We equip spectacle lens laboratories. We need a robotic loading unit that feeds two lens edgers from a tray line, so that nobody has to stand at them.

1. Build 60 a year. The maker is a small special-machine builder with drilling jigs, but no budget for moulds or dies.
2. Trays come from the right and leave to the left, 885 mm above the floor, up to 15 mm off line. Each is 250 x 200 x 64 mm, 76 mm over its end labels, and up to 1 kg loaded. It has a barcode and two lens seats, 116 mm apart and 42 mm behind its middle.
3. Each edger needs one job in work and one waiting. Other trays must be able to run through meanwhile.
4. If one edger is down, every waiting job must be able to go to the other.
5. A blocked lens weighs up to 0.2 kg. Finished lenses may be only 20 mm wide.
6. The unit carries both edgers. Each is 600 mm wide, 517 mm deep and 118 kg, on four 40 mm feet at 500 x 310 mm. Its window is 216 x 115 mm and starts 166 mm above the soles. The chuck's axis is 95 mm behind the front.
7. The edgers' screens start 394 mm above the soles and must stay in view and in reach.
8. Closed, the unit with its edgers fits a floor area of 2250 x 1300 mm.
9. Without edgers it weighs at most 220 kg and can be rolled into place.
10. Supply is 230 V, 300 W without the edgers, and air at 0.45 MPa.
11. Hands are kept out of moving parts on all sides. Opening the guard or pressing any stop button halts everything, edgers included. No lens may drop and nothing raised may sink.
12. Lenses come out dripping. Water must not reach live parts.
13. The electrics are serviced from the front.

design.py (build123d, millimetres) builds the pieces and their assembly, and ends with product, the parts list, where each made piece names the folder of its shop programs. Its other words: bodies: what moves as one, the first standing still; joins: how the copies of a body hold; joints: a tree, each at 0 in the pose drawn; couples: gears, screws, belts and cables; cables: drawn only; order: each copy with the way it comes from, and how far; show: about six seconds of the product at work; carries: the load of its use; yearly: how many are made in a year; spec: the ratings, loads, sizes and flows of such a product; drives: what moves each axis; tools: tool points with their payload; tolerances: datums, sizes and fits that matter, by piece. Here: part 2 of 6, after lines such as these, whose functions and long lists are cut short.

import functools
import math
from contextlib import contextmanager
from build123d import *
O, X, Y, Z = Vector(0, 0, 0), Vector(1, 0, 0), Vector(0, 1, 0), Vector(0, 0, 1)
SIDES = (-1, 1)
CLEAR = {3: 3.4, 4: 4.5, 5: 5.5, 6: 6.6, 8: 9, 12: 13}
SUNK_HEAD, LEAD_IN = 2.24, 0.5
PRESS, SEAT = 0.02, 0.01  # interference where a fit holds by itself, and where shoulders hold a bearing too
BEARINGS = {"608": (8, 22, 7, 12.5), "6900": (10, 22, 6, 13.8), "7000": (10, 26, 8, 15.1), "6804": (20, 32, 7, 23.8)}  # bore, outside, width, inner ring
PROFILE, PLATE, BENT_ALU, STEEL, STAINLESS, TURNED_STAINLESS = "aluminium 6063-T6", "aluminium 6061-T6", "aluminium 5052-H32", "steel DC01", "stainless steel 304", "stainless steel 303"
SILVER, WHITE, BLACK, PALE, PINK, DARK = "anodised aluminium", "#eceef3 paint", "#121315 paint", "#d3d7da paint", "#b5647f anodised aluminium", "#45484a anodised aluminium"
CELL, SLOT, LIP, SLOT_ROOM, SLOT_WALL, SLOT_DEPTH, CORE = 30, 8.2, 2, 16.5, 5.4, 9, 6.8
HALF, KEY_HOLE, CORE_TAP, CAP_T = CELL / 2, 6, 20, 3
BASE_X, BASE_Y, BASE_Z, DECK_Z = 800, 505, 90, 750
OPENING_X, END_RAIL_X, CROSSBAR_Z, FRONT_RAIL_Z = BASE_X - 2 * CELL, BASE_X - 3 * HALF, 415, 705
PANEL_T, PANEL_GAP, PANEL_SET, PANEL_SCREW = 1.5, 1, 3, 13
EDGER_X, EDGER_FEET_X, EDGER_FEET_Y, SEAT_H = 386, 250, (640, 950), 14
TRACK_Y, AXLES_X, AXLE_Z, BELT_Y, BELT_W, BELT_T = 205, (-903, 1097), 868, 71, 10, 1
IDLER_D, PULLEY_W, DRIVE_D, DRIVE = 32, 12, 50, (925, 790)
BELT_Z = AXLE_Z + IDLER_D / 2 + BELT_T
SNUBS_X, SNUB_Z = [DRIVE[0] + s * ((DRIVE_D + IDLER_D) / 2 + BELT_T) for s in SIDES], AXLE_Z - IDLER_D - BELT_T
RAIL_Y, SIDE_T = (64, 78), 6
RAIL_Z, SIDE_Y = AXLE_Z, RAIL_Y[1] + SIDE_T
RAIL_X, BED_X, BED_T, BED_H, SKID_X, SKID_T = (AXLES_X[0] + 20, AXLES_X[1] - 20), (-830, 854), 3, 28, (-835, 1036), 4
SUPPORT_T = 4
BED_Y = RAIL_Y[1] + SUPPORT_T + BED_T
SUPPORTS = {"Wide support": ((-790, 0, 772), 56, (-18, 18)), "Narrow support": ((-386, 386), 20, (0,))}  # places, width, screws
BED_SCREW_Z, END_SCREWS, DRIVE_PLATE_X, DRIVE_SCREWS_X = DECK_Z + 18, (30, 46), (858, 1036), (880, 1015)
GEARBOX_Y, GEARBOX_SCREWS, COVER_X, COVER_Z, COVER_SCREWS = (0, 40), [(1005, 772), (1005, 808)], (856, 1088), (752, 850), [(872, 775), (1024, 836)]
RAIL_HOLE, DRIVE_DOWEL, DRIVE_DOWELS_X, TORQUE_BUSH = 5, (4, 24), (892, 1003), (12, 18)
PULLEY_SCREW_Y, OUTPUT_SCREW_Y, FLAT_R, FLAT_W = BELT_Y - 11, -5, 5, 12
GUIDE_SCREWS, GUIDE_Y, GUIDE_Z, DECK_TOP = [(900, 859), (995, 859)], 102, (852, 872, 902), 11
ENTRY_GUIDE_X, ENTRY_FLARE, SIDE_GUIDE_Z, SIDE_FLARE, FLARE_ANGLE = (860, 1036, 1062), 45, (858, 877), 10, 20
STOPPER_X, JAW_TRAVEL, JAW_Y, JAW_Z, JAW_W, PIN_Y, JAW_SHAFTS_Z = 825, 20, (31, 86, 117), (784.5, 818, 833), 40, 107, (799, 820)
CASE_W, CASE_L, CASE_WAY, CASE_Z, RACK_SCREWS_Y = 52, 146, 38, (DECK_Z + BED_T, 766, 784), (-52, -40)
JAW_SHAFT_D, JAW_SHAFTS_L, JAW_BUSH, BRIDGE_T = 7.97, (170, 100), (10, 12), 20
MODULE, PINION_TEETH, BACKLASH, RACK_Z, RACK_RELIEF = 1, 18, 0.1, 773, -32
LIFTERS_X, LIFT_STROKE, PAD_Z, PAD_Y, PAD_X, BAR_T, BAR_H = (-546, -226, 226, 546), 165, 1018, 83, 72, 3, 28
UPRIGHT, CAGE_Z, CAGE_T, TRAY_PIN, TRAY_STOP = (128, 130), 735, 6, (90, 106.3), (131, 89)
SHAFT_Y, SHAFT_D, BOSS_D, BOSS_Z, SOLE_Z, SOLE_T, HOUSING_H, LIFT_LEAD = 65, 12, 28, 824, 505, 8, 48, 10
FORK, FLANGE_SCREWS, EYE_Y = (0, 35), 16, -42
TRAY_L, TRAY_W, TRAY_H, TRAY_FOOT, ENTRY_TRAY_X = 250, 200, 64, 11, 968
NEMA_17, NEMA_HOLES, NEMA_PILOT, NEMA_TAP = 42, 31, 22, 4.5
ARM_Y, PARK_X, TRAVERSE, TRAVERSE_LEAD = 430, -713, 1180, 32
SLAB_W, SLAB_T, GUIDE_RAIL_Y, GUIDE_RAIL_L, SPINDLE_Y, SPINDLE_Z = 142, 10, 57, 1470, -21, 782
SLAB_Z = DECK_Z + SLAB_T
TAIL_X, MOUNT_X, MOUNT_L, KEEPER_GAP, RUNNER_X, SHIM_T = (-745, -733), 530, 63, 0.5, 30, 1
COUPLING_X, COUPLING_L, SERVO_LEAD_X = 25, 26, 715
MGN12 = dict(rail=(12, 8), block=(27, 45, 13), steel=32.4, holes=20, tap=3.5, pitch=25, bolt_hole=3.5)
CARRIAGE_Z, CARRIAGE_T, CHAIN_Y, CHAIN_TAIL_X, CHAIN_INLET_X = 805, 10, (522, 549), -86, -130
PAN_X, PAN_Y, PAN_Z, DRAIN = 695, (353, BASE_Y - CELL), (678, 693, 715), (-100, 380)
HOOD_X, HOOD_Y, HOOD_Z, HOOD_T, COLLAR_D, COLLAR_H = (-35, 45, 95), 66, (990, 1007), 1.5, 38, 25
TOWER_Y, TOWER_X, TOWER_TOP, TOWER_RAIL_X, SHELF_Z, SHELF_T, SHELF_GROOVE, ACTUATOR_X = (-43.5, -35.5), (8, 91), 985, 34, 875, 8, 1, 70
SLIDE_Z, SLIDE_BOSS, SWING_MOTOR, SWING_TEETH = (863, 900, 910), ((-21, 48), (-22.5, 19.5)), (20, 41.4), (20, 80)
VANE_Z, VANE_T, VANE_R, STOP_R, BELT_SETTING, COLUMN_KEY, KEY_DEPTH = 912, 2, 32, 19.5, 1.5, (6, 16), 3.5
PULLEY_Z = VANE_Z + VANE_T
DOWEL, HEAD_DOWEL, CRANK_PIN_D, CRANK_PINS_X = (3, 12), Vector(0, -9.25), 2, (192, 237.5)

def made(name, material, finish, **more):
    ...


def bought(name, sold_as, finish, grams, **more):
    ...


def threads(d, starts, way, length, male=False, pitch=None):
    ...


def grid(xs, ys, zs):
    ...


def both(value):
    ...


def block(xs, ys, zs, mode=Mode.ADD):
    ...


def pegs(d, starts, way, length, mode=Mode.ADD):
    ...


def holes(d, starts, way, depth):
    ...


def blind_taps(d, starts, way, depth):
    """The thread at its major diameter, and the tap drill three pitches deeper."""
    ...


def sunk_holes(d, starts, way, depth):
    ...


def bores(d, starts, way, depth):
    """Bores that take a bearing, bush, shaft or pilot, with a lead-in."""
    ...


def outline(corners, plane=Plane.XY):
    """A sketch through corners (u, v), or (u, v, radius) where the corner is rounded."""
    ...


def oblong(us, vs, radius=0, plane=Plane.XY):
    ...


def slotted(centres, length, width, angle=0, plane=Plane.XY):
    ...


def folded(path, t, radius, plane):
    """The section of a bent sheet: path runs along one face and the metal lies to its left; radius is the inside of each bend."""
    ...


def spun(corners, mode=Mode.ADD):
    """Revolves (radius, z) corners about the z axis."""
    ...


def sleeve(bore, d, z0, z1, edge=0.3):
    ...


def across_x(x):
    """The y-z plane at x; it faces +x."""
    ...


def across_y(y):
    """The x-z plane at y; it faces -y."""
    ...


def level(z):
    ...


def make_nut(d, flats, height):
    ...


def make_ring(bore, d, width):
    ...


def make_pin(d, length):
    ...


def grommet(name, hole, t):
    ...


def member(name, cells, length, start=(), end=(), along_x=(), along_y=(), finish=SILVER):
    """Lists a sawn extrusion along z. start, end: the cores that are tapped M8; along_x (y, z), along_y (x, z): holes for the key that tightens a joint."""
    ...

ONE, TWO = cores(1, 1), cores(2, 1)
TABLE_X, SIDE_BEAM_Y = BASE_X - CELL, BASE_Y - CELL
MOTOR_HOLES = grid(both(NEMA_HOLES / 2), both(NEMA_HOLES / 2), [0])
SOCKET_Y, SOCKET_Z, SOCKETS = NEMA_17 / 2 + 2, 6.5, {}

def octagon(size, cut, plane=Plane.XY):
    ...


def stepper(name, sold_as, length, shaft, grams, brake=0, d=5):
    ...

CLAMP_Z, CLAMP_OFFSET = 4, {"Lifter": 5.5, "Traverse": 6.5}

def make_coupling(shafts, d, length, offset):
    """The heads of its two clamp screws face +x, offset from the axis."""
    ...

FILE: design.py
for size, pitch, flats in ((5, 0.5, 8), (8, 1, 13)):
    bought(f"Thin nut M{size}", f"thin nut M{size} x {pitch} for a proximity switch", "steel", round(size ** 3 / 170, 1), material="steel", threads=threads(size, [O], Z, size / 2, pitch=pitch))(
        functools.partial(make_nut, size, flats, size / 2))
bought("Shim ring 8", "shim ring 8 x 12 x 1", "steel", 0.5, material="steel")(functools.partial(make_ring, 8.05, 12, 1))


def make_home_switch(length):
    with BuildPart() as switch:
        spun([(0, 0), (2, 0), (2.5, -0.5), (2.5, 3 - length), (2, 3 - length), (2, -length), (0, -length)])
    return switch.part


SWITCH_L = {"Home switch": 26, "Short home switch": 18}
for name, length in SWITCH_L.items():
    bought(name, f"inductive proximity switch M5 x 0.5 x {length}, 24 V 10 mA, 1 mm on all metals", "stainless steel", round(length / 9), material="steel",
           threads=threads(5, [(0, 0, -1)], -Z, length - 4, male=True, pitch=0.5))(functools.partial(make_home_switch, length))
EYE_HOLES = grid(both(6), [0], [0])


@bought("Tray sensor", "reflective photoelectric sensor 24 V 20 mA", "black plastic", 12, material="ABS", threads=threads(3, EYE_HOLES, Z, 6))
def make_tray_sensor():
    with BuildPart() as sensor:
        extrude(oblong(both(10), both(6), 1.5), 16)
        pegs(8, [(0, 0, 16)], Z, 1)
        holes(3, EYE_HOLES, Z, 6)
    return sensor.part


EYE_RISE = 12.5


@bought("Entry sensor", "flat side-looking reflective photoelectric sensor 24 V 20 mA", "black plastic", 10, material="ABS", threads=threads(3, EYE_HOLES, Z, 6))
def make_entry_sensor():
    """It looks out of the face that it is screwed by."""
    with BuildPart() as sensor:
        extrude(oblong(both(10), (-4.5, EYE_RISE + 7), 1.5), 11)
        pegs(7, [(0, EYE_RISE, 0)], -Z, 1)
        holes(3, EYE_HOLES, Z, 6)
    return sensor.part


# ---------------------------------------------------------------- Conveyor
BED_SEATS = grid([-END_RAIL_X, HALF, END_RAIL_X], both(40), [DECK_Z])
BOSS_SCREWS, BED_HOLE, BED_HOLES = grid(both(11), [0], [0]), 30, grid([-800, -60, 60, 715], [0], [0])
grommet("Bed grommet", BED_HOLE, BED_T)
CASE_SCREWS, CASE_SWITCH = grid([-8], both(60), [0]), Vector(13.5, RACK_SCREWS_Y[0], 0)
SUPPORT_SCREWS_X = [x + k for xs, _, ks in SUPPORTS.values() for x in xs for k in ks]
LIFTER_SCREWS = both(50)
LIFTER_SCREWS_X = [x + k for x in LIFTERS_X for k in LIFTER_SCREWS]
RAIL_HOLES_X = sorted([*SUPPORT_SCREWS_X, *DRIVE_SCREWS_X, *LIFTER_SCREWS_X])
RAIL_TAPS_X = [*[AXLES_X[0] + k for k in END_SCREWS], *[AXLES_X[1] - k for k in END_SCREWS]]


@made("Conveyor bed", "mild steel S235", PALE)
def make_conveyor_bed():
    """The channel that carries the belt rails and the stopper, and from which the lifters hang."""
    shafts = grid(LIFTERS_X, both(SHAFT_Y), [0])
    with BuildPart() as bed:
        extrude(folded([(-BED_Y, BED_H), (-BED_Y, 0), (BED_Y, 0), (BED_Y, BED_H)], BED_T, 3, across_x(BED_X[0])), BED_X[1] - BED_X[0])
        holes(CLEAR[6], [p - Z * DECK_Z for p in BED_SEATS], Z, BED_T)
        holes(SHAFT_D + 0.6, shafts, Z, BED_T)
        holes(CLEAR[3], [p + q for p in shafts for q in BOSS_SCREWS], Z, BED_T)
        holes(BED_HOLE, BED_HOLES, Z, BED_T)
        extrude(oblong([STOPPER_X + k for k in both(NEMA_17 / 2 + 1)], (-NEMA_17 / 2 - 1, SOCKET_Y + 5), 2), BED_T, mode=Mode.SUBTRACT)
        holes(CLEAR[4], [p + X * STOPPER_X for p in CASE_SCREWS], Z, BED_T)
        holes(14, [CASE_SWITCH + X * STOPPER_X], Z, BED_T)
        holes(CLEAR[4], grid(SUPPORT_SCREWS_X, [-BED_Y], [BED_SCREW_Z - DECK_Z]), Y, 2 * BED_Y)
    return bed.part


def make_support(width, screws_x):
    with BuildPart() as support:
        extrude(oblong(both(width / 2), (DECK_Z + 2 * BED_T + 1, RAIL_Z + 12), 2), SUPPORT_T)
        holes(4, grid(screws_x, [BED_SCREW_Z], [0]), Z, SUPPORT_T)
        holes(CLEAR[4], grid(screws_x, [RAIL_Z], [0]), Z, SUPPORT_T)
    return support.part


for name, (_, width, screws_x) in SUPPORTS.items():
    made(name, "mild steel S235", PALE)(functools.partial(make_support, width, screws_x))


@made("Belt rail", PLATE, SILVER)
def make_belt_rail():
    """A plain bar, milled to size. Its wide holes take up what the deck's threads stray over its length."""
    with BuildPart() as rail:
        block(RAIL_X, both(7), (-15, IDLER_D / 2))
        holes(RAIL_HOLE, grid(RAIL_HOLES_X, [-7], [0]), Y, 14)
        holes(DRIVE_DOWEL[0] - PRESS, grid(DRIVE_DOWELS_X, [-7], [0]), Y, 14)
        holes(4, grid(RAIL_TAPS_X, [-7], [0]), Y, 14)
    return rail.part


@made("Conveyor deck", STEEL, PALE)
def make_conveyor_deck():
    """Closes the track between the rails, and is the nut for every screw through them."""
    y = RAIL_Y[0]
    with BuildPart() as deck:
        extrude(folded([(y, -10), (y, DECK_TOP), (-y, DECK_TOP), (-y, -10)], SKID_T, SKID_T, across_x(SKID_X[0])), SKID_X[1] - SKID_X[0])
        holes(4, grid(RAIL_HOLES_X, [-y], [0]), Y, 2 * y)
        holes(DRIVE_DOWEL[0] - PRESS, grid(DRIVE_DOWELS_X, [-y], [0]), Y, 2 * y)
        holes(14, grid(LIFTERS_X, [EYE_Y], [DECK_TOP]), -Z, SKID_T)
    return deck.part


@made("Pulley plate", PLATE, PINK)
def make_pulley_plate():
    with BuildPart() as plate:
        extrude(oblong((-18, 55), both(13.5), 2), SIDE_T)
        holes(CLEAR[5], [O], Z, SIDE_T)
        holes(CLEAR[4], grid(END_SCREWS, [0], [0]), Z, SIDE_T)
    return plate.part


def crown(d):
    """The running face of a belt pulley, from z = -6 to 6."""
    return [(d / 2 - 0.3, -PULLEY_W / 2), (d / 2, -3), (d / 2, 3), (d / 2 - 0.3, PULLEY_W / 2)]


@made("Idler", PLATE, "black anodised aluminium")
def make_idler():
    seat = (BEARINGS["608"][1] - PRESS) / 2
    with BuildPart() as idler:
        spun([(9, -PULLEY_W / 2), *crown(IDLER_D), (seat + LEAD_IN, PULLEY_W / 2), (seat, PULLEY_W / 2 - LEAD_IN), (seat, -3.5), (9, -3.5)])
    return idler.part


@made("Idler stud", TURNED_STAINLESS, "stainless steel")
def make_idler_stud():
    """Its screw draws the head against the bearing's inner ring, and that against the spacer and the side plate."""
    r, end = (BEARINGS["608"][0] - PRESS) / 2, RAIL_Y[1] - BELT_Y - 0.3
    with BuildPart() as stud:
        spun([(2.5, -5.5), (5.7, -5.5), (6, -5.2), (6, -3.5), (r, -3.5), (r, end - 0.3), (r - 0.3, end), (2.5, end)])
    return stud.part


bought("Idler spacer", "spacer ring 8 x 12 x 3.5", "steel", 1.7, material="steel")(functools.partial(make_ring, 8.05, 12, 3.5))


@made("Drive pulley", PLATE, "black anodised aluminium")
def make_drive_pulley():
    with BuildPart() as pulley:
        spun([(6, -16), (11.5, -16), (12, -15.5), (12, -PULLEY_W / 2), *crown(DRIVE_D), (6.4, PULLEY_W / 2), (6, PULLEY_W / 2 - 0.4)])
        holes(4, [(0, 0, PULLEY_SCREW_Y - BELT_Y)], X, 12)
    return pulley.part


SHAFT_FLATS = (-PULLEY_SCREW_Y, OUTPUT_SCREW_Y, PULLEY_SCREW_Y)


@made("Drive shaft", TURNED_STAINLESS, "stainless steel")
def make_drive_shaft():
    """The set screws of both pulleys and of the gear motor bear on its three flats."""
    r = (BEARINGS["6900"][0] + SEAT) / 2
    half = [(0, SIDE_Y - 0.5), (r - 0.4, SIDE_Y - 0.5), (r, SIDE_Y - 0.9), (r, RAIL_Y[1]), (5.7, RAIL_Y[1]), (5.99, RAIL_Y[1] - 0.3)]
    with BuildPart() as shaft:
        spun([*[(r, -z) for r, z in half], *half[::-1]])
        for z in SHAFT_FLATS:
            block((FLAT_R, 2 * FLAT_R), both(FLAT_R), [z + k for k in both(FLAT_W / 2)], Mode.SUBTRACT)
    return shaft.part


def make_drive_plate(rear):
    """x as in the product, z along y; the countersinks are on the outer face.
    With the shaft running free, its two dowel holes are reamed together with the rail's and the deck's."""
    z, way = (0, Z) if rear else (SIDE_T, -Z)
    with BuildPart() as plate:
        extrude(oblong(DRIVE_PLATE_X, (COVER_Z[0] + 5, RAIL_Z + 13), 3), SIDE_T)
        bores(BEARINGS["6900"][1] - PRESS, [(*DRIVE, z)], way, SIDE_T)
        extrude(slotted([(SNUBS_X[1], SNUB_Z)], 17.5, CLEAR[5]), SIDE_T, mode=Mode.SUBTRACT)
        holes(4, COVER_SCREWS + GUIDE_SCREWS, Z, SIDE_T)
        holes(DRIVE_DOWEL[0] - PRESS, grid(DRIVE_DOWELS_X, [RAIL_Z], [0]), Z, SIDE_T)
        sunk_holes(4, [(x, RAIL_Z, z) for x in DRIVE_SCREWS_X], way, SIDE_T)
        sunk_holes(5, [(SNUBS_X[0], SNUB_Z, z)], way, SIDE_T)
        if rear:
            holes(TORQUE_BUSH[1], GEARBOX_SCREWS, Z, SIDE_T)
    return plate.part


made("Front drive plate", PLATE, SILVER)(functools.partial(make_drive_plate, False))
made("Rear drive plate", PLATE, SILVER)(functools.partial(make_drive_plate, True))


@made("Tension slider", PLATE, PINK)
def make_tension_slider():
    with BuildPart() as slider:
        extrude(slotted([(0, 0)], 34, 15), 3)
        holes(CLEAR[5], [O], Z, 3)
    return slider.part


SPACER_L, SPACER_SEAT = SIDE_Y - GEARBOX_Y[1] - 0.5, 37


@made("Gearbox spacer", PLATE, SILVER)
def make_gearbox_spacer():
    """The gear motor rides on the drive shaft. Two of these lead its torque into rubber bushes in the rear plate, and leave it free to follow the shaft."""
    with BuildPart() as spacer:
        sleeve(4.8, TORQUE_BUSH[0], 0, SPACER_L, LEAD_IN)
        holes(8, [(0, 0, SPACER_SEAT)], Z, SPACER_L)
    return spacer.part


bought("Torque bush", "rubber bush 12 x 18 x 6, 60 Shore A", "black rubber", 1, material="rubber NBR")(functools.partial(make_ring, TORQUE_BUSH[0] - 0.3, TORQUE_BUSH[1] + 0.3, SIDE_T))

GEAR_MOTOR = "brushless hollow-shaft gear motor 24 V 25 W, gearbox 25:1, bore 12"
GEARBOX_TAPS = [(x - DRIVE[0], GEARBOX_Y[1], z - DRIVE[1]) for x, z in GEARBOX_SCREWS]


@bought("Conveyor motor", GEAR_MOTOR, "dark grey paint", 1050, material="aluminium", threads=threads(4, GEARBOX_TAPS, -Y, 9))
def make_conveyor_motor():
    with BuildPart() as motor:
        extrude(oblong((-30, 105), both(30), 8, across_y(GEARBOX_Y[1])), GEARBOX_Y[1])
        pegs(58, [(72, 0, 0)], -Y, 52)
        holes(20.1, [O], Y, GEARBOX_Y[1])
        holes(4, GEARBOX_TAPS, -Y, 9)
    return motor.part


@bought("Conveyor motor output", GEAR_MOTOR, "steel", 90, material="steel", threads=threads(4, [(6, OUTPUT_SCREW_Y, 0)], X, 6))
def make_conveyor_motor_output():
    with BuildPart() as output:
        pegs(20, [O], Y, GEARBOX_Y[1])
        pegs(24, [(0, -0.1, 0)], -Y, 10)
        pegs(20, [O], -Y, 1)
        holes(12, [(0, -11, 0)], Y, GEARBOX_Y[1] + 11)
        holes(4, [(0, OUTPUT_SCREW_Y, 0)], X, 12)
    return output.part


def belt_loop(off):
    """The line of the belt, off outside its inner face: over both end pulleys, and down between the snub rollers round the drive pulley."""
    end, snub, drive = IDLER_D / 2 + off, IDLER_D / 2 + BELT_T - off, DRIVE_D / 2 + off
    (x0, x1), (a, b), low = AXLES_X, SNUBS_X, AXLE_Z - end
    with BuildSketch(across_y(BELT_W / 2)) as loop:
        with BuildLine():
            Line((x0, AXLE_Z + end), (x1, AXLE_Z + end))
            ThreePointArc((x1, AXLE_Z + end), (x1 + end, AXLE_Z), (x1, low))
            Line((x1, low), (b, low))
            RadiusArc((b, low), (b - snub, SNUB_Z), -snub)
            Line((b - snub, SNUB_Z), (b - snub, DRIVE[1]))
            ThreePointArc((b - snub, DRIVE[1]), (DRIVE[0], DRIVE[1] - drive), (a + snub, DRIVE[1]))
            Line((a + snub, DRIVE[1]), (a + snub, SNUB_Z))
            RadiusArc((a + snub, SNUB_Z), (a, low), -snub)
            Line((a, low), (x0, low))
            ThreePointArc((x0, low), (x0 - end, AXLE_Z), (x0, AXLE_Z + end))
        make_face()
    return loop.sketch


@bought("Conveyor belt", "polyurethane flat belt 10 x 1 x 4215, fabric backed, 40 N at 1%", "#2aa5b8 rubber", 52, material="TPU")
def make_conveyor_belt():
    """As fitted, stretched to 25 N. A new one is drawn in behind the old one and spliced in place."""
    with BuildPart() as belt:
        extrude(belt_loop(BELT_T) - belt_loop(0), BELT_W, dir=-Y)
    return belt.part


@made("Entry cover", STEEL, WHITE)
def make_entry_cover():
    (x0, x1), (z0, z1), y, t = COVER_X, COVER_Z, SIDE_Y + PANEL_T, PANEL_T
    with BuildPart() as cover:
        extrude(folded([(-y, z1), (-y, z0), (y, z0), (y, z1)], t, t, across_x(x0)), x1 - x0)
        block((x1 - 4, x1), both(y), (z0, z0 + 4), Mode.SUBTRACT)
        extrude(folded([(x1 - 10, z0), (x1, z0), (x1, z1 - 4)], t, t, Plane.XZ), y - 4.5, both=True)
        extrude(slotted([(SNUBS_X[1], SNUB_Z)], 46, 20, plane=Plane.XZ), y, both=True, mode=Mode.SUBTRACT)
        holes(CLEAR[4], [(x, -y, z) for x, z in COVER_SCREWS], Y, 2 * y)
        holes(15, [(DRIVE[0], -y, DRIVE[1])], Y, 2 * y)
    return cover.part


ENTRY_EYE = (1018, 881.5)


def guide(xs, face, low, ledge):
    """A tray guide on the +y side: a flange on this face, a ledge, and a wall 2 from the tray."""
    t = PANEL_T
    extrude(folded([(face + t, low), (face + t, ledge), (GUIDE_Y + t, ledge), (GUIDE_Y + t, GUIDE_Z[2])], t, t, across_x(xs[0])), xs[1] - xs[0], dir=X)


def flare(end, knee, length, ledge):
    """The wall runs on from its end, and turns outward at the knee to lead a tray in."""
    tip = Vector(knee, GUIDE_Y) + Vector(math.copysign(length, knee - end), 0).rotate(Axis.Z, math.copysign(FLARE_ANGLE, knee - end))
    low, path = ledge + 4 * PANEL_T, [(end, GUIDE_Y), (knee, GUIDE_Y), (tip.X, tip.Y)]
    extrude(folded(path if knee > end else path[::-1], PANEL_T, PANEL_T, level(low)), GUIDE_Z[2] - low, dir=Z)


def make_entry_guide(front):
    """Its mouth takes a tray that comes 17 aside. The front one has the entry sensor's window."""
    (x0, x1, knee), (low, ledge, _) = ENTRY_GUIDE_X, GUIDE_Z
    with BuildPart() as part:
        guide((x0, x1), SIDE_Y, low, ledge)
        flare(x1, knee, ENTRY_FLARE, ledge)
        holes(CLEAR[4], [(x, SIDE_Y, z) for x, z in GUIDE_SCREWS], Y, PANEL_T)
        if front:
            eye = Vector(ENTRY_EYE[0], GUIDE_Y, ENTRY_EYE[1])
            holes(CLEAR[3], [eye + p for p in EYE_HOLES], Y, PANEL_T)
            holes(8, [eye + Z * EYE_RISE], Y, PANEL_T)
            mirror(about=Plane.XZ, mode=Mode.REPLACE)
    return part.part


made("Entry guide", STEEL, WHITE)(functools.partial(make_entry_guide, True))
made("Rear entry guide", STEEL, WHITE)(functools.partial(make_entry_guide, False))


def make_side_guide(half, face, screws_x):
    """These stand less than a tray's length apart along the whole track."""
    with BuildPart() as part:
        guide(both(half), face, *SIDE_GUIDE_Z)
        for s in SIDES:
            flare(s * half, s * (half + 4), SIDE_FLARE, SIDE_GUIDE_Z[1])
        holes(CLEAR[4], grid(screws_x, [face], [RAIL_Z]), Y, PANEL_T)
    return part.part


made("Lifter guide", STEEL, PALE)(functools.partial(make_side_guide, 56, RAIL_Y[1], LIFTER_SCREWS))
made("Support guide", STEEL, PALE)(functools.partial(make_side_guide, SUPPORTS["Wide support"][1] / 2, RAIL_Y[1] + SUPPORT_T, SUPPORTS["Wide support"][2]))
SENSOR_Z = 845


@made("Sensor plate", STEEL, PALE)
def make_sensor_plate():
    """Hangs on the front guide at each lifter, and holds a sensor that looks up through the deck."""
    y = -RAIL_Y[1] - PANEL_T
    with BuildPart() as plate:
        extrude(folded([(EYE_Y + 14, SENSOR_Z), (y, SENSOR_Z), (y, RAIL_Z + 7)], PANEL_T, PANEL_T, Plane.YZ), 68, both=True)
        holes(CLEAR[4], grid(LIFTER_SCREWS, [y], [RAIL_Z]), -Y, PANEL_T)
        holes(CLEAR[3], [p + Vector(0, EYE_Y, SENSOR_Z) for p in EYE_HOLES], -Z, PANEL_T)
    return plate.part


# ---------------------------------------------------------------- Entry stopper
BRIDGE_SCREWS = grid(both((CASE_W + CASE_WAY) / 4), [0], [0])
PITCH_R, PRESSURE = MODULE * PINION_TEETH / 2, math.radians(20)


@made("Stopper case", PLATE, SILVER)
def make_stopper_case():
    z0, floor, top = CASE_Z
    with BuildPart() as case:
        extrude(oblong(both(CASE_W / 2), both(CASE_L / 2)), top - z0)
        block(both(CASE_WAY / 2), both(CASE_L), (floor - z0, top - z0), Mode.SUBTRACT)
        bores(NEMA_PILOT + 0.05, [O], Z, floor - z0)
        holes(CLEAR[3], MOTOR_HOLES, Z, floor - z0)
        holes(4, CASE_SCREWS, Z, floor - z0)
        holes(5, [CASE_SWITCH], Z, floor - z0)
        blind_taps(3, [p + Z * (top - z0) for p in BRIDGE_SCREWS], -Z, 8)
    return case.part


@made("Stopper bridge", PLATE, SILVER)
def make_stopper_bridge():
    """Holds both guide shafts by their middles; height along y, from the case's top."""
    w, top = CASE_W / 2, JAW_Z[2] - CASE_Z[2] - 3
    with BuildPart() as bridge:
        extrude(outline([(-w, 0), (w, 0), (w, 10), (14, 10, 3), (14, top, 3), (-14, top, 3), (-14, 10, 3), (-w, 10)]), BRIDGE_T)
        bores(JAW_SHAFT_D - PRESS, [(0, z - CASE_Z[2]) for z in JAW_SHAFTS_Z], Z, BRIDGE_T)
        holes(CLEAR[3], [p + Z * BRIDGE_T / 2 for p in BRIDGE_SCREWS], Y, 10)
    return bridge.part


@made("Stopper block", PLATE, SILVER)
def make_stopper_block():
    """It runs on the lower shaft, on two bushes that span 55 in one reamed bore, 22 from the rack; the upper shaft only keeps it upright."""
    (inner, outer, ear), (low, step, top) = JAW_Y, JAW_Z
    with BuildPart() as jaw:
        extrude(outline([(-inner, low), (-inner, top), (-ear, top), (-ear, step), (-outer, step, 5.5), (-outer, low + 4), (4 - outer, low)], Plane.YZ), JAW_W / 2, both=True)
        for y, way in ((-inner, -Y), (-outer, Y)):
            bores(JAW_BUSH[0], [(0, y, JAW_SHAFTS_Z[0])], way, outer - inner)
        holes(8.5, [(0, -inner, JAW_SHAFTS_Z[1])], -Y, 42)
        bores(JAW_BUSH[0], [(0, -inner, JAW_SHAFTS_Z[1])], -Y, JAW_BUSH[1])
        holes(CLEAR[5], [(0, -PIN_Y, top)], -Z, top - step)
        blind_taps(3, grid([CASE_SWITCH.X], RACK_SCREWS_Y, [low]), Z, 7)
    return jaw.part


# Pressed in, a bronze bush closes to 8.01, and leaves the shaft 0.04
bought("Plain bush", "sintered bronze bush 8 x 10 x 12", "bronze", 2.4, material="sintered bronze")(functools.partial(make_ring, 8.04, JAW_BUSH[0] + 0.04, JAW_BUSH[1]))
bought("Steady bush", "acetal bush 8.2 x 10 x 12", "white plastic", 0.5, material="acetal (POM)")(functools.partial(make_ring, 8.2, JAW_BUSH[0] + 0.06, JAW_BUSH[1]))
JAW_SHAFTS = ("Stopper shaft", "Steady shaft")
for name, length in zip(JAW_SHAFTS, JAW_SHAFTS_L):
    bought(name, f"hardened and ground shaft 8 e7 x {length}", "steel", round(0.39 * length), material="steel")(functools.partial(make_pin, JAW_SHAFT_D, length))


@made("Stopper pin", TURNED_STAINLESS, "stainless steel")
def make_stopper_pin():
    belt = BELT_Z - JAW_Z[2]
    with BuildPart() as pin:
        spun([(0, 0), (6, 0), (6, belt), (7, belt), (7, belt + 4), (4.5, belt + 4), (4.5, belt + 9.5), (4, belt + 10), (0, belt + 10)])
        blind_taps(5, [O], Z, 12)
    return pin.part


RACK_GAPS = [(k + 0.5) * math.pi * MODULE for k in range(-9, 3)]


@made("Stopper rack", "steel C45", "blackened steel")
def make_stopper_rack():
    """Its pitch line is x = 0; the toothed length is relieved, to pass under the other block."""
    half, lean, height = math.pi * MODULE / 4 + BACKLASH / 2, math.tan(PRESSURE), JAW_Z[0] - RACK_Z
    with BuildPart() as rack:
        extrude(oblong((-MODULE, 9), (-60, 11)), height)
        block((-MODULE, 9), (RACK_RELIEF, 11), (height - 1, height), Mode.SUBTRACT)
        with BuildSketch():
            with Locations(*[(0, y) for y in RACK_GAPS]):
                Polygon((-MODULE, -half - MODULE * lean), (1.25 * MODULE, -half + 1.25 * MODULE * lean), (1.25 * MODULE, half - 1.25 * MODULE * lean), (-MODULE, half + MODULE * lean), align=None)
        extrude(amount=height, mode=Mode.SUBTRACT)
        holes(CLEAR[3], grid([CASE_SWITCH.X - PITCH_R], RACK_SCREWS_Y, [0]), Z, height)
    return rack.part


def involute_gear(module, teeth, backlash):
    pitch = module * teeth / 2
    base, root, tip = pitch * math.cos(PRESSURE), pitch - 1.25 * module, pitch + module
    turn = lambda r: math.tan(math.acos(base / r)) - math.acos(base / r)
    half = lambda r: (math.pi * module / 2 - backlash) / (2 * pitch) + turn(pitch) - turn(max(r, base))
    at = lambda r, a: (r * math.cos(a), r * math.sin(a))
    radii = [base + (tip - base) * k / 4 for k in range(5)]
    with BuildSketch() as gear:
        with BuildLine():
            for a in (2 * math.pi * (k + 0.5) / teeth for k in range(teeth)):
                for s in SIDES:
                    Line(at(root, a + s * half(base)), at(base, a + s * half(base)))
                    Spline(*[at(r, a + s * half(r)) for r in radii])
                ThreePointArc(at(tip, a - half(tip)), at(tip, a), at(tip, a + half(tip)))
                ThreePointArc(at(root, a + half(base)), at(root, a + math.pi / teeth), at(root, a + 2 * math.pi / teeth - half(base)))
        make_face()
    return gear.sketch


@made("Stopper pinion", "steel C45", "blackened steel")
def make_stopper_pinion():
    with BuildPart() as pinion:
        extrude(involute_gear(MODULE, PINION_TEETH, BACKLASH), 9)
        pegs(14, [O], -Z, 9)
        holes(5, [(0, 0, -9)], Z, 18)
        holes(3, [(0, 0, -4.5)], X, 7)
    return pinion.part


# ---------------------------------------------------------------- Tray lifters and trays
UPRIGHTS = grid(both(UPRIGHT[0]), both(UPRIGHT[1]), [0])
FLANGE_HOLES = grid(both(FLANGE_SCREWS), [0], [0])
CAGE_X, CAGE_Y, VANE_SCREW = UPRIGHT[0] + HALF, UPRIGHT[1] + HALF, Vector(0, FORK[1] + 6, 0)
FORK_HOLES = grid([0], both(9.5), [0])
member("Lifter upright", (1, 1), PAD_Z - 2 * BAR_T - 1 - CAGE_Z - CAGE_T, ONE, finish=DARK)


@made("Cage plate", PLATE, SILVER)
def make_cage_plate():
    with BuildPart() as plate:
        extrude(oblong(both(CAGE_X), both(CAGE_Y), 2), CAGE_T)
        for s in SIDES:
            extrude(oblong((s * 40, s * 102), both(105), 8), CAGE_T, mode=Mode.SUBTRACT)
        holes(CLEAR[8], UPRIGHTS, Z, CAGE_T)
        holes(SHAFT_D + 2, grid([0], (-SHAFT_Y, 0, SHAFT_Y), [0]), Z, CAGE_T)
        holes(4, [VANE_SCREW, *[p + Y * y for y in (-SHAFT_Y, 0, SHAFT_Y) for p in FLANGE_HOLES]], Z, CAGE_T)
    return plate.part


@made("Cage rib", PROFILE, SILVER)
def make_cage_rib():
    """An angle of 30 x 30 x 3 along z, with its corner on the axis."""
    with BuildPart() as rib:
        extrude(outline([(0, 0), (CELL, 0), (CELL, 3), (3, 3), (3, CELL), (0, CELL)]), CAGE_Y, both=True)
        holes(CLEAR[8], grid([HALF], [0], both(UPRIGHT[1])), Y, 3)
    return rib.part


BAR_SCREW_Z, SETTING_Z = PAD_Z - 16, PAD_Z - BAR_H - HALF - 0.5


@made("Tray bar", STEEL, PALE)
def make_tray_bar():
    """Its two pads take the tray's foot outside the belts."""
    y = CAGE_Y + BAR_T
    with BuildPart() as bar:
        extrude(folded([(y, -BAR_H), (y, 0), (PAD_Y, 0)], BAR_T, 3, Plane.YZ), CAGE_X, both=True)
        block(both(PAD_X), (PAD_Y, y), (-7.5, 0), Mode.SUBTRACT)
        holes(CLEAR[4], [(s * x, v) for s in SIDES for x, v in (TRAY_PIN, TRAY_STOP)], -Z, BAR_T)
        holes(CLEAR[5], grid(both(UPRIGHT[0]), [y], [BAR_SCREW_Z - PAD_Z]), -Y, BAR_T)
    return bar.part


@made("Setting plate", STEEL, PALE)
def make_setting_plate():
    """Keeps the tray bar's height when the bar is taken off."""
    with BuildPart() as plate:
        extrude(oblong(both(HALF), both(HALF), 1.5), BAR_T)
        holes(CLEAR[5], [O], Z, BAR_T)
    return plate.part


def make_tray_pin(height, lead):
    """Four pins leave the tray 0.3 a side; they find it within the 2 that the guides leave. Two stops meet the flat of its end."""
    with BuildPart() as pin:
        spun([(0, 0), (6, 0), (6, height - lead), (3, height), (0, height)])
        blind_taps(4, [O], Z, 9)
    return pin.part


for name, height, lead in (("Tray pin", 40, 10), ("Tray stop", 28, 3)):
    made(name, TURNED_STAINLESS, "stainless steel")(functools.partial(make_tray_pin, height, lead))


@made("Tray cone", TURNED_STAINLESS, "stainless steel")
def make_tray_cone():
    """It waits below the belts while the tray runs in, then rises behind its foot and shuts it in against the stops, within 0.25."""
    with BuildPart() as cone:
        spun([(2, 0), (8.75, 0), (8.75, 2.5), (5.5, 8), (2, 8)])
    return cone.part


@made("Shaft boss", PLATE, SILVER)
def make_shaft_boss():
    top = BOSS_Z - DECK_Z - BED_T
    with BuildPart() as boss:
        spun([(6.4, 0), (BOSS_D / 2, 0), (BOSS_D / 2, top - 1), (BOSS_D / 2 - 1, top), (3.3, top), (3.3, top - 30), (SHAFT_D / 2, top - 30), (SHAFT_D / 2, 0.4)])
        blind_taps(3, BOSS_SCREWS, Z, 7)
    return boss.part


SHAFT_L = BOSS_Z - 30 - SOLE_Z


@bought("Guide shaft", f"hardened linear shaft 12 g6 x {SHAFT_L}, tapped M6 at both ends", "chrome", 250, material="steel", threads=threads(6, [O], Z, 14) + threads(6, [(0, 0, SHAFT_L)], -Z, 14))
def make_guide_shaft():
    r = SHAFT_D / 2 - 0.01
    with BuildPart() as shaft:
        spun([(0, 14), (3, 14), (3, 0), (r - 0.5, 0), (r, 0.5), (r, SHAFT_L - 0.5), (r - 0.5, SHAFT_L), (3, SHAFT_L), (3, SHAFT_L - 14), (0, SHAFT_L - 14)])
    return shaft.part


def make_flanged(bore, d, length):
    """A ball bushing or nut with an oval flange; it hangs from z = 0."""
    with BuildPart() as part:
        extrude(slotted([(0, 0)], 42, 27), -6)
        pegs(d, [O], -Z, length)
        holes(bore, [O], -Z, length)
        holes(CLEAR[4], FLANGE_HOLES, -Z, 6)
    return part.part


LIFTER_SCREW = "ball screw 10 x 10 with flanged nut"
bought("Ball bushing", "linear ball bushing LMH12LUU", "steel", 100, material="steel")(functools.partial(make_flanged, SHAFT_D + 0.02, 21, 57))
bought("Lifter nut", LIFTER_SCREW, "steel", 85, material="steel")(functools.partial(make_flanged, 10.06, 23, 30))
bought("Buffer ring", "urethane buffer ring 12 x 22 x 8", "black rubber", 2.5, material="TPU")(functools.partial(make_ring, SHAFT_D - 0.4, 22, 8))


@bought("Lifter screw", LIFTER_SCREW, "steel", 160, material="steel", threads=threads(8, [(0, 0, -14.5)], -Z, 5.5, male=True, pitch=1))
def make_lifter_screw():
    top, r = DECK_Z - 4 - SOLE_Z + SOLE_T, (BEARINGS["608"][0] + 0.8 * SEAT) / 2
    with BuildPart() as screw:
        spun([(0, -31), (3, -31), (3, -20), (4, -20), (4, -14), (r, -13.5), (r, 0), (6, 0), (6, 8), (5, 8), (5, top - 1), (4, top), (0, top)])
    return screw.part


@made("Lifter sole", PLATE, SILVER)
def make_lifter_sole():
    """Ties the guide shafts' lower ends, carries the drive and shuts its bearings in."""
    with BuildPart() as sole:
        extrude(oblong(both(24), both(SHAFT_Y + 14), 5), SOLE_T)
        holes(19, [O], Z, SOLE_T)
        holes(CLEAR[3], MOTOR_HOLES, Z, SOLE_T)
        holes(CLEAR[6], grid([0], both(SHAFT_Y), [0]), Z, SOLE_T)
        holes(3, [p + Vector(FORK) for p in FORK_HOLES], Z, SOLE_T)
    return sole.part


@made("Bearing housing", PLATE, SILVER)
def make_bearing_housing():
    """Two 608 bearings above, the coupling within, and the NEMA 17 pilot below; the cross hole is in line with the coupling's clamp screw."""
    with BuildPart() as housing:
        extrude(octagon(NEMA_17, 3), -HOUSING_H)
        holes(19.5, [O], -Z, HOUSING_H)
        bores(BEARINGS["608"][1], [O], -Z, 2 * BEARINGS["608"][2])
        bores(NEMA_PILOT + 0.1, [(0, 0, -HOUSING_H)], Z, 2.5)
        holes(5, MOTOR_HOLES, -Z, HOUSING_H)
        holes(6, [(0, CLAMP_OFFSET["Lifter"], 5 + CLAMP_Z - HOUSING_H)], X, NEMA_17 / 2)
    return housing.part

@bought("Fork sensor", "slotted photo sensor 24 V 15 mA, 5 mm gap", "black plastic", 4, material="PBT")
def make_fork_sensor():
    with BuildPart() as fork:
        block(both(4), both(12.7), (0, 3))
        block(both(3.5), both(6.5), (0, 20))
        block(both(4), both(2.5), (9, 20), Mode.SUBTRACT)
        holes(CLEAR[3], FORK_HOLES, Z, 3)
    return fork.part


@made("Home vane", STAINLESS, "stainless steel")
def make_home_vane():
    drop = CAGE_Z - LIFT_STROKE - SOLE_Z - 12
    with BuildPart() as vane:
        extrude(folded([(6, 0), (-6.5, 0), (-6.5, -drop)], 1, 1, Plane.YZ), 6, both=True)
        holes(CLEAR[4], [O], -Z, 1)
    return vane.part


@bought("Tray", "lens job tray 250 x 200 x 64 with two block seats", "#dfe2e6 plastic", 330, material="ABS", prop=True)
def make_tray():
    x, y, wall, low = TRAY_L / 2, TRAY_W / 2, 3, 40
    with BuildPart() as tray:
        extrude(oblong(both(x - 3), both(y - 3), 8), TRAY_FOOT)
        extrude(oblong(both(x), both(y), 9, level(TRAY_FOOT)), TRAY_H - TRAY_FOOT)
        extrude(oblong(both(x - 8), both(y - 6), 5, level(wall)), TRAY_H, mode=Mode.SUBTRACT)
        extrude(outline([(y - 20, TRAY_H), (y - 13, low), (y, low), (y, TRAY_H)], Plane.YZ), x, both=True, mode=Mode.SUBTRACT)
        for s in SIDES:
            block((s * (x - 5), s * x), (-y + 24, y - 28), (TRAY_FOOT + 9, TRAY_H - 9), Mode.SUBTRACT)
            extrude(outline([(-y + 12, TRAY_H), (y - 20, TRAY_H), (y - 23, TRAY_H + 12), (-y + 18, TRAY_H + 4)], across_x(s * (x - 6.5))), 1.5, both=True)
            block((s * (x - 24), s * (x - 16)), (-y, -y + 2), (TRAY_H - 14, TRAY_H - 7), Mode.SUBTRACT)
        block(both(x - 8), (-14, -11), (wall, 38))
        for u in both(58):
            with BuildSketch(level(wall)):
                with Locations((u, 42)):
                    Circle(34)
                    Circle(31, mode=Mode.SUBTRACT)
                    with PolarLocations(0, 3):
                        Rectangle(80, 3)
                    Circle(12)
                    Circle(8, mode=Mode.SUBTRACT)
            extrude(amount=32)
    return tray.part


# ---------------------------------------------------------------- Track
SLAB_SEATS = [*grid(both(END_RAIL_X), (-45, 20), [DECK_Z]), Vector(HALF, 0, DECK_Z)]
RAIL_SCREWS_X = [k * MGN12["pitch"] for k in range(-29, 30)]
RAIL_DOWELS = grid(range(-700, 701, 200), [(MGN12["rail"][0] + DOWEL[0]) / 2 - GUIDE_RAIL_Y], [0])
MOUNT_SCREWS = grid([MOUNT_X + 12, MOUNT_X + MOUNT_L - 12], [SPINDLE_Y + k for k in both(14)], [0])[1:3]
TAIL_SCREWS = grid([sum(TAIL_X) / 2], [SPINDLE_Y + k for k in both(13)], [0])
RUNNER_HOLES = grid(both(MGN12["holes"] / 2), both(MGN12["holes"] / 2), [0])
KEEPER_HOLES = [Vector(k, -k, 0) for k in both(15)]
SERVO_HOLES = [Vector(0, k, k) for k in both(16.25)]  # 46 bolt circle of a 40 mm servo flange
SERVO_SHAFT = 25  # 8 x 25 shaft of a 40 mm servo, from its flange


@made("Track plate", PLATE, SILVER)
def make_track_plate():
    """The front rail is screwed down against a row of dowels, and the rear one set to it by running a carriage along.
    Each rail is clamped on as the jig for its own row of threads, so that these have its pitch."""
    x, y, post = TABLE_X, SLAB_W / 2, BASE_Y - CELL - ARM_Y - 1
    with BuildPart() as plate:
        extrude(outline([(-x, -y, 3), (x, -y, 3), (x, post, 3), (OPENING_X - 1, post, 3), (OPENING_X - 1, y, 3), (1 - OPENING_X, y, 3), (1 - OPENING_X, post, 3), (-x, post, 3)]), SLAB_T)
        holes(CLEAR[6], [p - Z * DECK_Z for p in SLAB_SEATS], Z, SLAB_T)
        holes(3, grid(RAIL_SCREWS_X, both(GUIDE_RAIL_Y), [0]), Z, SLAB_T)
        holes(DOWEL[0] - PRESS, RAIL_DOWELS, Z, SLAB_T)
        sunk_holes(5, [p * s for s in SIDES for p in TAIL_SCREWS], Z, SLAB_T)
        holes(CLEAR[6], [p * s for s in SIDES for p in MOUNT_SCREWS], Z, SLAB_T)
        holes(5, [Vector(PARK_X, SPINDLE_Y) * s for s in SIDES], Z, SLAB_T)
        holes(16, [Vector(SERVO_LEAD_X, SPINDLE_Y) * s for s in SIDES], Z, SLAB_T)
    return plate.part


def make_guide_rail(length):
    (w, h), count = MGN12["rail"], int((length - 10) / 2 // MGN12["pitch"])
    seats = grid([k * MGN12["pitch"] for k in range(-count, count + 1)], [0], [h])
    side = [(w / 2, 0), (w / 2, 4.5), (w / 2 - 1, 5.5), (w / 2, 6.5), (w / 2, h)]
    with BuildPart() as rail:
        extrude(outline([*side, *[(-y, z) for y, z in side[::-1]]], Plane.YZ), length / 2, both=True)
        holes(MGN12["bolt_hole"], seats, -Z, h)
        holes(6, seats, -Z, 4.5)
    return rail.part


def make_runner():
    (w, h), (wide, long, top) = MGN12["rail"], MGN12["block"]
    side = [(w / 2 + 0.03, 0), (w / 2 + 0.03, 4.52), (w / 2 - 0.95, 5.5), (w / 2 + 0.03, 6.48), (w / 2 + 0.03, h + 0.03)]
    with BuildPart() as runner:
        block(both(long / 2), both(wide / 2), (3, top))
        extrude(outline([*side, *[(-y, z) for y, z in side[::-1]]], Plane.YZ), long, both=True, mode=Mode.SUBTRACT)
        holes(3, [p + Z * top for p in RUNNER_HOLES], -Z, MGN12["tap"])
    return runner.part


for name, length in (("Traverse", GUIDE_RAIL_L), ("Lift", 135)):
    sold_as = f"stainless profile rail guide MGN12H x {length}, with wipers"
    bought(f"{name} rail", sold_as, "steel", round(0.65 * length), material="steel")(functools.partial(make_guide_rail, length))
    bought(f"{name} runner", sold_as, "steel", 54, material="steel", threads=threads(3, [p + Z * MGN12["block"][2] for p in RUNNER_HOLES], -Z, MGN12["tap"]))(make_runner)
# At 500 mm/s the screw turns 940 times a minute; between its preloaded pair and its tail bearing it may turn 1400
TRAVERSE_SCREW, SERVO = f"ball screw 16 x {TRAVERSE_LEAD} with round nut and wipers, nose M26 x 1.5", "AC servo motor 200 V 150 W 0.48 N m, 40 flange, with 17-bit absolute encoder, case, shaft and plug sealed to IP65"


@bought("Traverse screw", TRAVERSE_SCREW, "steel", 1850, material="steel", threads=threads(10, [(0, 0, 16.5)], Z, 6.5, male=True, pitch=1))
def make_traverse_screw():
    tail, r = TAIL_X[1] - MOUNT_X, (BEARINGS["7000"][0] + SEAT) / 2
    with BuildPart() as screw:
        spun([(0, tail - 10), (r, tail - 10), (r, tail - 2), (7, tail - 2), (7, tail + 1), (8, tail + 1), (8, -6), (7, -6), (7, 0), (r, 0), (r, 15.5), (5, 16), (5, 23), (4, 23), (4, 36), (0, 36)])
    return screw.part


@bought("Traverse nut", TRAVERSE_SCREW, "steel", 210, material="steel", threads=threads(26, [(0, 0, 8)], -Z, 15, male=True, pitch=1.5))
def make_traverse_nut():
    with BuildPart() as nut:
        spun([(8.03, -7), (13, -7), (13, 8), (16, 8), (16, 47), (15, 48), (8.03, 48)])
    return nut.part


bought("Traverse coupling", "clamp-type disc coupling 20 x 26, bores 8 and 8", "aluminium", 20, material="aluminium")(functools.partial(make_coupling, (8, 8), 20, COUPLING_L, CLAMP_OFFSET["Traverse"]))
bought("Traverse buffer", "self-adhesive urethane buffer ring 24 x 32 x 6", "black rubber", 2.5, material="TPU")(functools.partial(make_ring, 24, 32, 6))
ANGULAR = "sealed angular-contact ball bearing 7000, of a pair that is preloaded back to back"
bought("Bearing 7000 inner", ANGULAR, "steel", 6, material="steel")(functools.partial(make_ring, BEARINGS["7000"][0], BEARINGS["7000"][3], BEARINGS["7000"][2]))
bought("Bearing 7000 outer", ANGULAR, "steel", 14, material="steel")(functools.partial(make_ring, BEARINGS["7000"][3] + 0.1, *BEARINGS["7000"][1:3]))
bought("Shim ring 10", "shim ring 10 x 14 x 1", "steel", 0.6, material="steel")(functools.partial(make_ring, 10.05, 14, 1))


@bought("Servo stator", SERVO, "black paint", 420, material="aluminium")
def make_servo_stator():
    with BuildPart() as case:
        extrude(octagon(40, 1.5, Plane.YZ), 5)
        extrude(octagon(40, 13, across_x(5)), 75)
        pegs(30, [O], -X, 2.5)
        holes(12.1, [(-2.5, 0, 0)], X, 82.5)
        holes(20.4, [(8, 0, 0)], X, 60)
        holes(CLEAR[4], SERVO_HOLES, X, 5)
    return case.part


@bought("Servo rotor", SERVO, "steel", 140, material="steel")
def make_servo_rotor():
    with BuildPart() as rotor:
        pegs(8, [(-SERVO_SHAFT, 0, 0)], X, SERVO_SHAFT)
        pegs(12, [(-2, 0, 0)], X, 80)
        pegs(20, [(8.1, 0, 0)], X, 59.8)
    return rotor.part


@bought("Servo encoder", SERVO, "#8c1c1c plastic", 40, material="PBT")
def make_servo_encoder():
    """Its keyed socket takes the one cable of motor and encoder."""
    with BuildPart() as encoder:
        extrude(octagon(40, 13, across_x(80)), 22)
        holes(10, [(102, 0, 0)], -X, 8)
        block((94, 102), both(1), (0, 6), Mode.SUBTRACT)
    return encoder.part


@made("Servo mount", PLATE, SILVER)
def make_servo_mount():
    """Along the screw from its fixed bearings to the servo's flange; the disc coupling takes up what the two seats are out of line.
    The bearings stand proud of its face, so that the keeper clamps their outer rings. It floats on its screws, and is tightened with the carriage run up to it."""
    low = SLAB_Z + SHIM_T - SPINDLE_Z
    with BuildPart() as mount_block:
        extrude(oblong(both(20), (low, 20), plane=across_x(KEEPER_GAP)), MOUNT_L - KEEPER_GAP)
        holes(22, [O], X, MOUNT_L)
        bores(BEARINGS["7000"][1], [X * KEEPER_GAP], X, 2 * BEARINGS["7000"][2] - KEEPER_GAP)
        bores(30.05, [(MOUNT_L, 0, 0)], -X, 3)
        blind_taps(3, [(KEEPER_GAP, p.X, p.Y) for p in KEEPER_HOLES], X, 6)
        blind_taps(4, [p + X * MOUNT_L for p in SERVO_HOLES], -X, 7)
        blind_taps(5, [p + Vector(-MOUNT_X, -SPINDLE_Y, low) for p in MOUNT_SCREWS], Z, 8)
        holes(6, [(COUPLING_X + COUPLING_L - CLAMP_Z, -CLAMP_OFFSET["Traverse"], 20)], -Z, 20)
    return mount_block.part


def make_keeper(size, bore, t):
    """Shuts a bearing's outer ring in."""
    with BuildPart() as keeper:
        extrude(oblong(both(size / 2), both(size / 2), 2), t)
        holes(bore, [O], Z, t)
        holes(CLEAR[3], KEEPER_HOLES, Z, t)
    return keeper.part


made("Screw keeper", STEEL, "zinc steel")(functools.partial(make_keeper, 39, 21, 3))
made("Column keeper", STEEL, "zinc steel")(functools.partial(make_keeper, 39, 28, 3))


@made("Tail block", PLATE, SILVER)
def make_tail_block():
    """The screw's floating bearing slides in it. It is the datum to which nut block and servo mount are set."""
    low = SLAB_Z - SPINDLE_Z
    with BuildPart() as tail:
        extrude(oblong(both(19), (low, 17), plane=Plane.YZ), TAIL_X[1] - TAIL_X[0])
        holes(18, [O], X, 12)
        bores(BEARINGS["6900"][1], [(12, 0, 0)], -X, 9)
        blind_taps(5, [p + Vector(-TAIL_X[0], -SPINDLE_Y, low) for p in TAIL_SCREWS], Z, 8)
    return tail.part


NUT_SCREWS = grid([0], [SPINDLE_Y + k for k in both(13)], [0])


@made("Nut block", PLATE, SILVER)
def make_nut_block():
    """It floats on its screws, and is tightened with the carriage parked at the tail block."""
    top = CARRIAGE_Z - SHIM_T - SPINDLE_Z
    with BuildPart() as part:
        extrude(oblong(both(19), (-18, top), plane=Plane.YZ), 8, both=True)
        holes(26, [(-8, 0, 0)], X, 16)
        holes(4, [(0, -19, 0)], Y, 7)
        blind_taps(4, [p + Vector(0, -SPINDLE_Y, top) for p in NUT_SCREWS], -Z, 10)
    return part.part


def make_shim(xs, seats, hole):
    """One of a set in steps of 0.02, chosen to bring the screw's axis to the tail block's height."""
    with BuildPart() as shim:
        extrude(oblong(xs, [SPINDLE_Y + k for k in both(19)], 1), SHIM_T)
        holes(hole, seats, Z, SHIM_T)
    return shim.part


made("Mount shim", STAINLESS, "stainless steel")(functools.partial(make_shim, (MOUNT_X, MOUNT_X + MOUNT_L), MOUNT_SCREWS, CLEAR[5]))
made("Nut shim", STAINLESS, "stainless steel")(functools.partial(make_shim, both(8), NUT_SCREWS, CLEAR[4]))


# ---------------------------------------------------------------- Arm: carriage, lift, swing and hand
LEG_H = CARRIAGE_Z - SLAB_Z - MGN12["block"][2]
FLOOR_Z = CARRIAGE_Z + CARRIAGE_T
LEG_SCREWS = [p + Vector(RUNNER_X, y) for y in both(GUIDE_RAIL_Y) for p in RUNNER_HOLES]
TOWER_SCREWS, CHAIN_SCREWS = grid((14, 55, 82), [sum(TOWER_Y) / 2], [0]), grid((63, 79), [55], [0])
HOOD_SCREWS = grid((HOOD_X[0] + HOOD_T, HOOD_X[2] - HOOD_T), both(25), [CARRIAGE_Z + CARRIAGE_T / 2])
CABLE_HOLE, TUBE_HOLE = Vector(-15, 50), Vector(-25, 40)


@made("Carriage leg", PLATE, SILVER)
def make_carriage_leg():
    with BuildPart() as leg:
        extrude(oblong(both(16), both(13.5)), LEG_H)
        holes(CLEAR[3], RUNNER_HOLES, Z, LEG_H)
    return leg.part


@made("Carriage plate", PLATE, SILVER)
def make_carriage_plate():
    top = Z * CARRIAGE_T
    with BuildPart() as plate:
        extrude(oblong((HOOD_X[0] + HOOD_T, HOOD_X[2] - HOOD_T), both(SLAB_W / 2 + 1), 3), CARRIAGE_T)
        extrude(slotted([(CABLE_HOLE.X - 10, y) for y in both(CABLE_HOLE.Y)], 50, 16), CARRIAGE_T, mode=Mode.SUBTRACT)
        sunk_holes(3, [p + top for p in LEG_SCREWS], -Z, CARRIAGE_T)
        holes(CLEAR[5], NUT_SCREWS, Z, CARRIAGE_T)
        sunk_holes(4, [Vector(p.X, s * p.Y) + top for p in CHAIN_SCREWS for s in SIDES], -Z, CARRIAGE_T)
        sunk_holes(4, TOWER_SCREWS, Z, CARRIAGE_T)
        for way, seats in ((X, HOOD_SCREWS[:2]), (-X, HOOD_SCREWS[2:])):
            blind_taps(3, [p - Z * CARRIAGE_Z for p in seats], way, 8.5)
    return plate.part


@bought("Carriage buffer", "urethane buffer 12 x 12 with steel washer, for M3", "black rubber", 1.5, material="TPU")
def make_carriage_buffer():
    """Meets its twin on the other carriage, before the hoods do."""
    with BuildPart() as buffer:
        spun([(CLEAR[3] / 2, 0), (6, 0), (6, 12, 1), (3.25, 12), (3.25, 4), (CLEAR[3] / 2, 4)])
    return buffer.part


LINK_HOLES, LINK_H, BRACKET_T, LINK_SPACER = grid(both(8), [0], [0]), 20, 4, 10
HEAD_X, LINK_Z = sum(p.X for p in CHAIN_SCREWS) / 2, CARRIAGE_Z - BRACKET_T - LINK_SPACER


@made("Chain bracket", STEEL, "zinc steel")
def make_chain_bracket():
    """Reaches over both lanes; each chain hangs from it on spacers, so that the other arm's bracket and leads pass above."""
    with BuildPart() as plate:
        extrude(oblong(both(14), (-8, 72), 2), BRACKET_T)
        holes(4, [p + Y * y for p in LINK_HOLES for y in (0, *[y - ARM_Y - CHAIN_SCREWS[0].Y for y in CHAIN_Y])], Z, BRACKET_T)
    return plate.part


@bought("Chain end", "end link with tie-wrap tongue for a drag chain 24 x 20, radius 25", "black plastic", 6, material="PA6")
def make_chain_end():
    with BuildPart() as link:
        extrude(oblong((-16, 36), both(12), 2), 3)
        block((16, 36), both(12), (0, LINK_H))
        block((16, 36), both(9), (3, LINK_H - 3), Mode.SUBTRACT)
        holes(CLEAR[4], LINK_HOLES, Z, 3)
    return link.part


bought("Chain spacer", "spacer sleeve 4.3 x 8 x 10", "aluminium", 1, material="aluminium")(functools.partial(make_ring, 4.3, 8, LINK_SPACER))
TROUGH_X, TROUGH_Z, TROUGH_WALL, TROUGH_HOLE, TROUGH_SEATS = 765, 721, 57, 19, grid((-560, -180, 180, 560), [BASE_Y], [DECK_Z - 3 * HALF])
grommet("Trough grommet", TROUGH_HOLE, PANEL_T)


@made("Chain trough", "galvanised steel DX51D", "zinc steel")
def make_chain_trough():
    """It also keeps hands under the table off the chains: its rear wall and its ends reach to 2 below the table's frame."""
    t, end = PANEL_T, TROUGH_X + 2 * PANEL_T
    with BuildPart() as trough:
        extrude(folded([(0, -27), (0, 0), (61, 0), (61, TROUGH_WALL)][::-1], t, t, Plane.YZ), TROUGH_X, both=True)
        extrude(folded([(end, TROUGH_WALL), (end, 0), (-end, 0), (-end, TROUGH_WALL)], t, t, across_y(2 * t)), 61 - 4 * t, dir=Y)
        holes(CLEAR[5], [p - Vector(0, BASE_Y, TROUGH_Z) for p in TROUGH_SEATS], Y, PANEL_T)
        for s, y in zip((1, -1), CHAIN_Y):
            holes(TROUGH_HOLE, [(s * CHAIN_INLET_X, y - BASE_Y)], -Z, PANEL_T)
            holes(CLEAR[4], [p + Vector(s * CHAIN_TAIL_X, y - BASE_Y) for p in LINK_HOLES], -Z, PANEL_T)
    return trough.part


PAN_SEATS = grid((-EDGER_X, -60, 60, EDGER_X), [PAN_Y[1]], [DECK_Z - 3 * HALF])


@made("Drip pan", STAINLESS, "stainless steel")
def make_drip_pan():
    """Under the track: it catches what runs off the track plate, and drains to the edgers' coolant tank."""
    (front, back), (floor, rim, top) = PAN_Y, PAN_Z
    with BuildPart() as pan:
        extrude(folded([(front, rim), (front, floor), (back, floor), (back, top)], PANEL_T, PANEL_T, Plane.YZ), PAN_X, both=True)
        holes(CLEAR[5], PAN_SEATS, -Y, PANEL_T)
        holes(16.2, [(*DRAIN, floor)], Z, PANEL_T)
    return pan.part


@bought("Pan drain", "self-sealing drain fitting M16 with tail for 12 mm hose", "black plastic", 4, material="PP", threads=threads(16, [O], -Z, 10, male=True, pitch=1.5))
def make_pan_drain():
    with BuildPart() as drain:
        spun([(4, 0.3), (6, 1), (11, 0.5), (11, 0), (8, 0), (8, -10), (6, -10), (6, -28), (4, -28)])
    return drain.part


@made("Pan end", STAINLESS, "stainless steel")
def make_pan_end():
    with BuildPart() as end:
        extrude(oblong(PAN_Y, PAN_Z[:2], 3), PANEL_T)
    return end.part


LIFT_RAIL_Z, LIFT_HOME, LIFT_BUFFER = 912, 62, (44.5, 979)
LIFT_RAIL_SCREWS_Z, SHELF_SCREWS_X = [LIFT_RAIL_Z + k * MGN12["pitch"] for k in range(-2, 3)], (58, 82)
LIFT_RUNNER_Z, RUNNER_FACE = (SLIDE_Z[0] + SLIDE_Z[1]) / 2, TOWER_Y[1] + 3
LIFT_SWITCH = (24, LIFT_RUNNER_Z + MGN12["steel"] / 2 + LIFT_HOME)  # it senses the runner's steel body, not its plastic end cap
TOWER_OUTLINE = [(TOWER_X[0], FLOOR_Z), (TOWER_X[1], FLOOR_Z), (TOWER_X[1], SHELF_Z + 20, 5), (54, TOWER_TOP, 5), (TOWER_X[0], TOWER_TOP, 5)]
TOWER_GROOVE = (SHELF_Z, SHELF_Z + SHELF_T + 0.2)
bought("Lift buffer", "urethane buffer 8 x 10 with steel sleeve, for M4", "black rubber", 0.8, material="TPU")(functools.partial(make_ring, 4.2, 8, 10))


@made("Lift tower", PLATE, SILVER)
def make_lift_tower():
    """x as on the carriage, height along y; the rail lies on z = 0. Its foot, the rail's face and the shelf's groove are milled square in one set-up."""
    t = TOWER_Y[1] - TOWER_Y[0]
    with BuildPart() as tower:
        extrude(outline(TOWER_OUTLINE), t)
        block(TOWER_X, TOWER_GROOVE, (0, SHELF_GROOVE), Mode.SUBTRACT)
        holes(3, [(TOWER_RAIL_X, z) for z in LIFT_RAIL_SCREWS_Z], Z, t)
        holes(CLEAR[4], [(x, SHELF_Z + SHELF_T / 2) for x in SHELF_SCREWS_X], Z, t)
        holes(5, [LIFT_SWITCH], Z, t)
        holes(4, [LIFT_BUFFER], Z, t)
        blind_taps(4, [(p.X, FLOOR_Z, t / 2) for p in TOWER_SCREWS], Y, 10)
    return tower.part


@made("Motor shelf", PLATE, SILVER)
def make_motor_shelf():
    """Its milled edge is drawn against the floor of the tower's groove, and so sets the ball screw parallel to the rail."""
    edge = TOWER_Y[1] - SHELF_GROOVE
    with BuildPart() as shelf:
        extrude(outline([(-21, edge), (21, edge), (21, 21, 3), (-21, 21, 3)]), SHELF_T)
        holes(NEMA_PILOT + 0.3, [O], Z, SHELF_T)
        holes(CLEAR[3], MOTOR_HOLES, Z, SHELF_T)
        blind_taps(4, [(x - ACTUATOR_X, edge, SHELF_T / 2) for x in SHELF_SCREWS_X], Y, 11)
    return shelf.part


ACTUATOR = "ball screw stepper NEMA 17 x 34, 24 V 1.2 A, screw 8 x 10 with round nut, spring brake 24 V 3 W"
stepper("Lift", ACTUATOR, 34, TOWER_TOP - SHELF_Z, 290, 25, 8)
stepper("Swing", "stepper motor NEMA 17 x 48, 24 V 1.7 A 0.5 N m", 48, 24, 360)


@bought("Lift nut", ACTUATOR, "steel", 18, material="steel", threads=threads(14, [O], Z, 9, male=True, pitch=1))
def make_lift_nut():
    with BuildPart() as nut:
        spun([(4.03, -12), (9, -12), (9, 0), (7, 0), (7, 9), (4.03, 9)])
    return nut.part


SWING_SWITCH, SWING_SCREWS = Vector(-13.5, 26.5), [p + Vector(SWING_MOTOR) for p in MOTOR_HOLES[1:]]
VANE_ANGLE = round(X.get_angle(SWING_SWITCH))
SWING_STOP, STOP_TOP = Vector(STOP_R, 0).rotate(Axis.Z, VANE_ANGLE - 90), PULLEY_Z - 0.5
SLIDE_OUTLINE = [(-21, SLIDE_BOSS[1][0]), (48, SLIDE_BOSS[1][0]), (48, -13, 5.5), (84, -13, 5), (84, 13, 5), (48, 13, 5.5), (48, 19.5), (41, 28, 5.5), (41, 63, 3), (-1, 63, 3), (-21, 30, 5)]
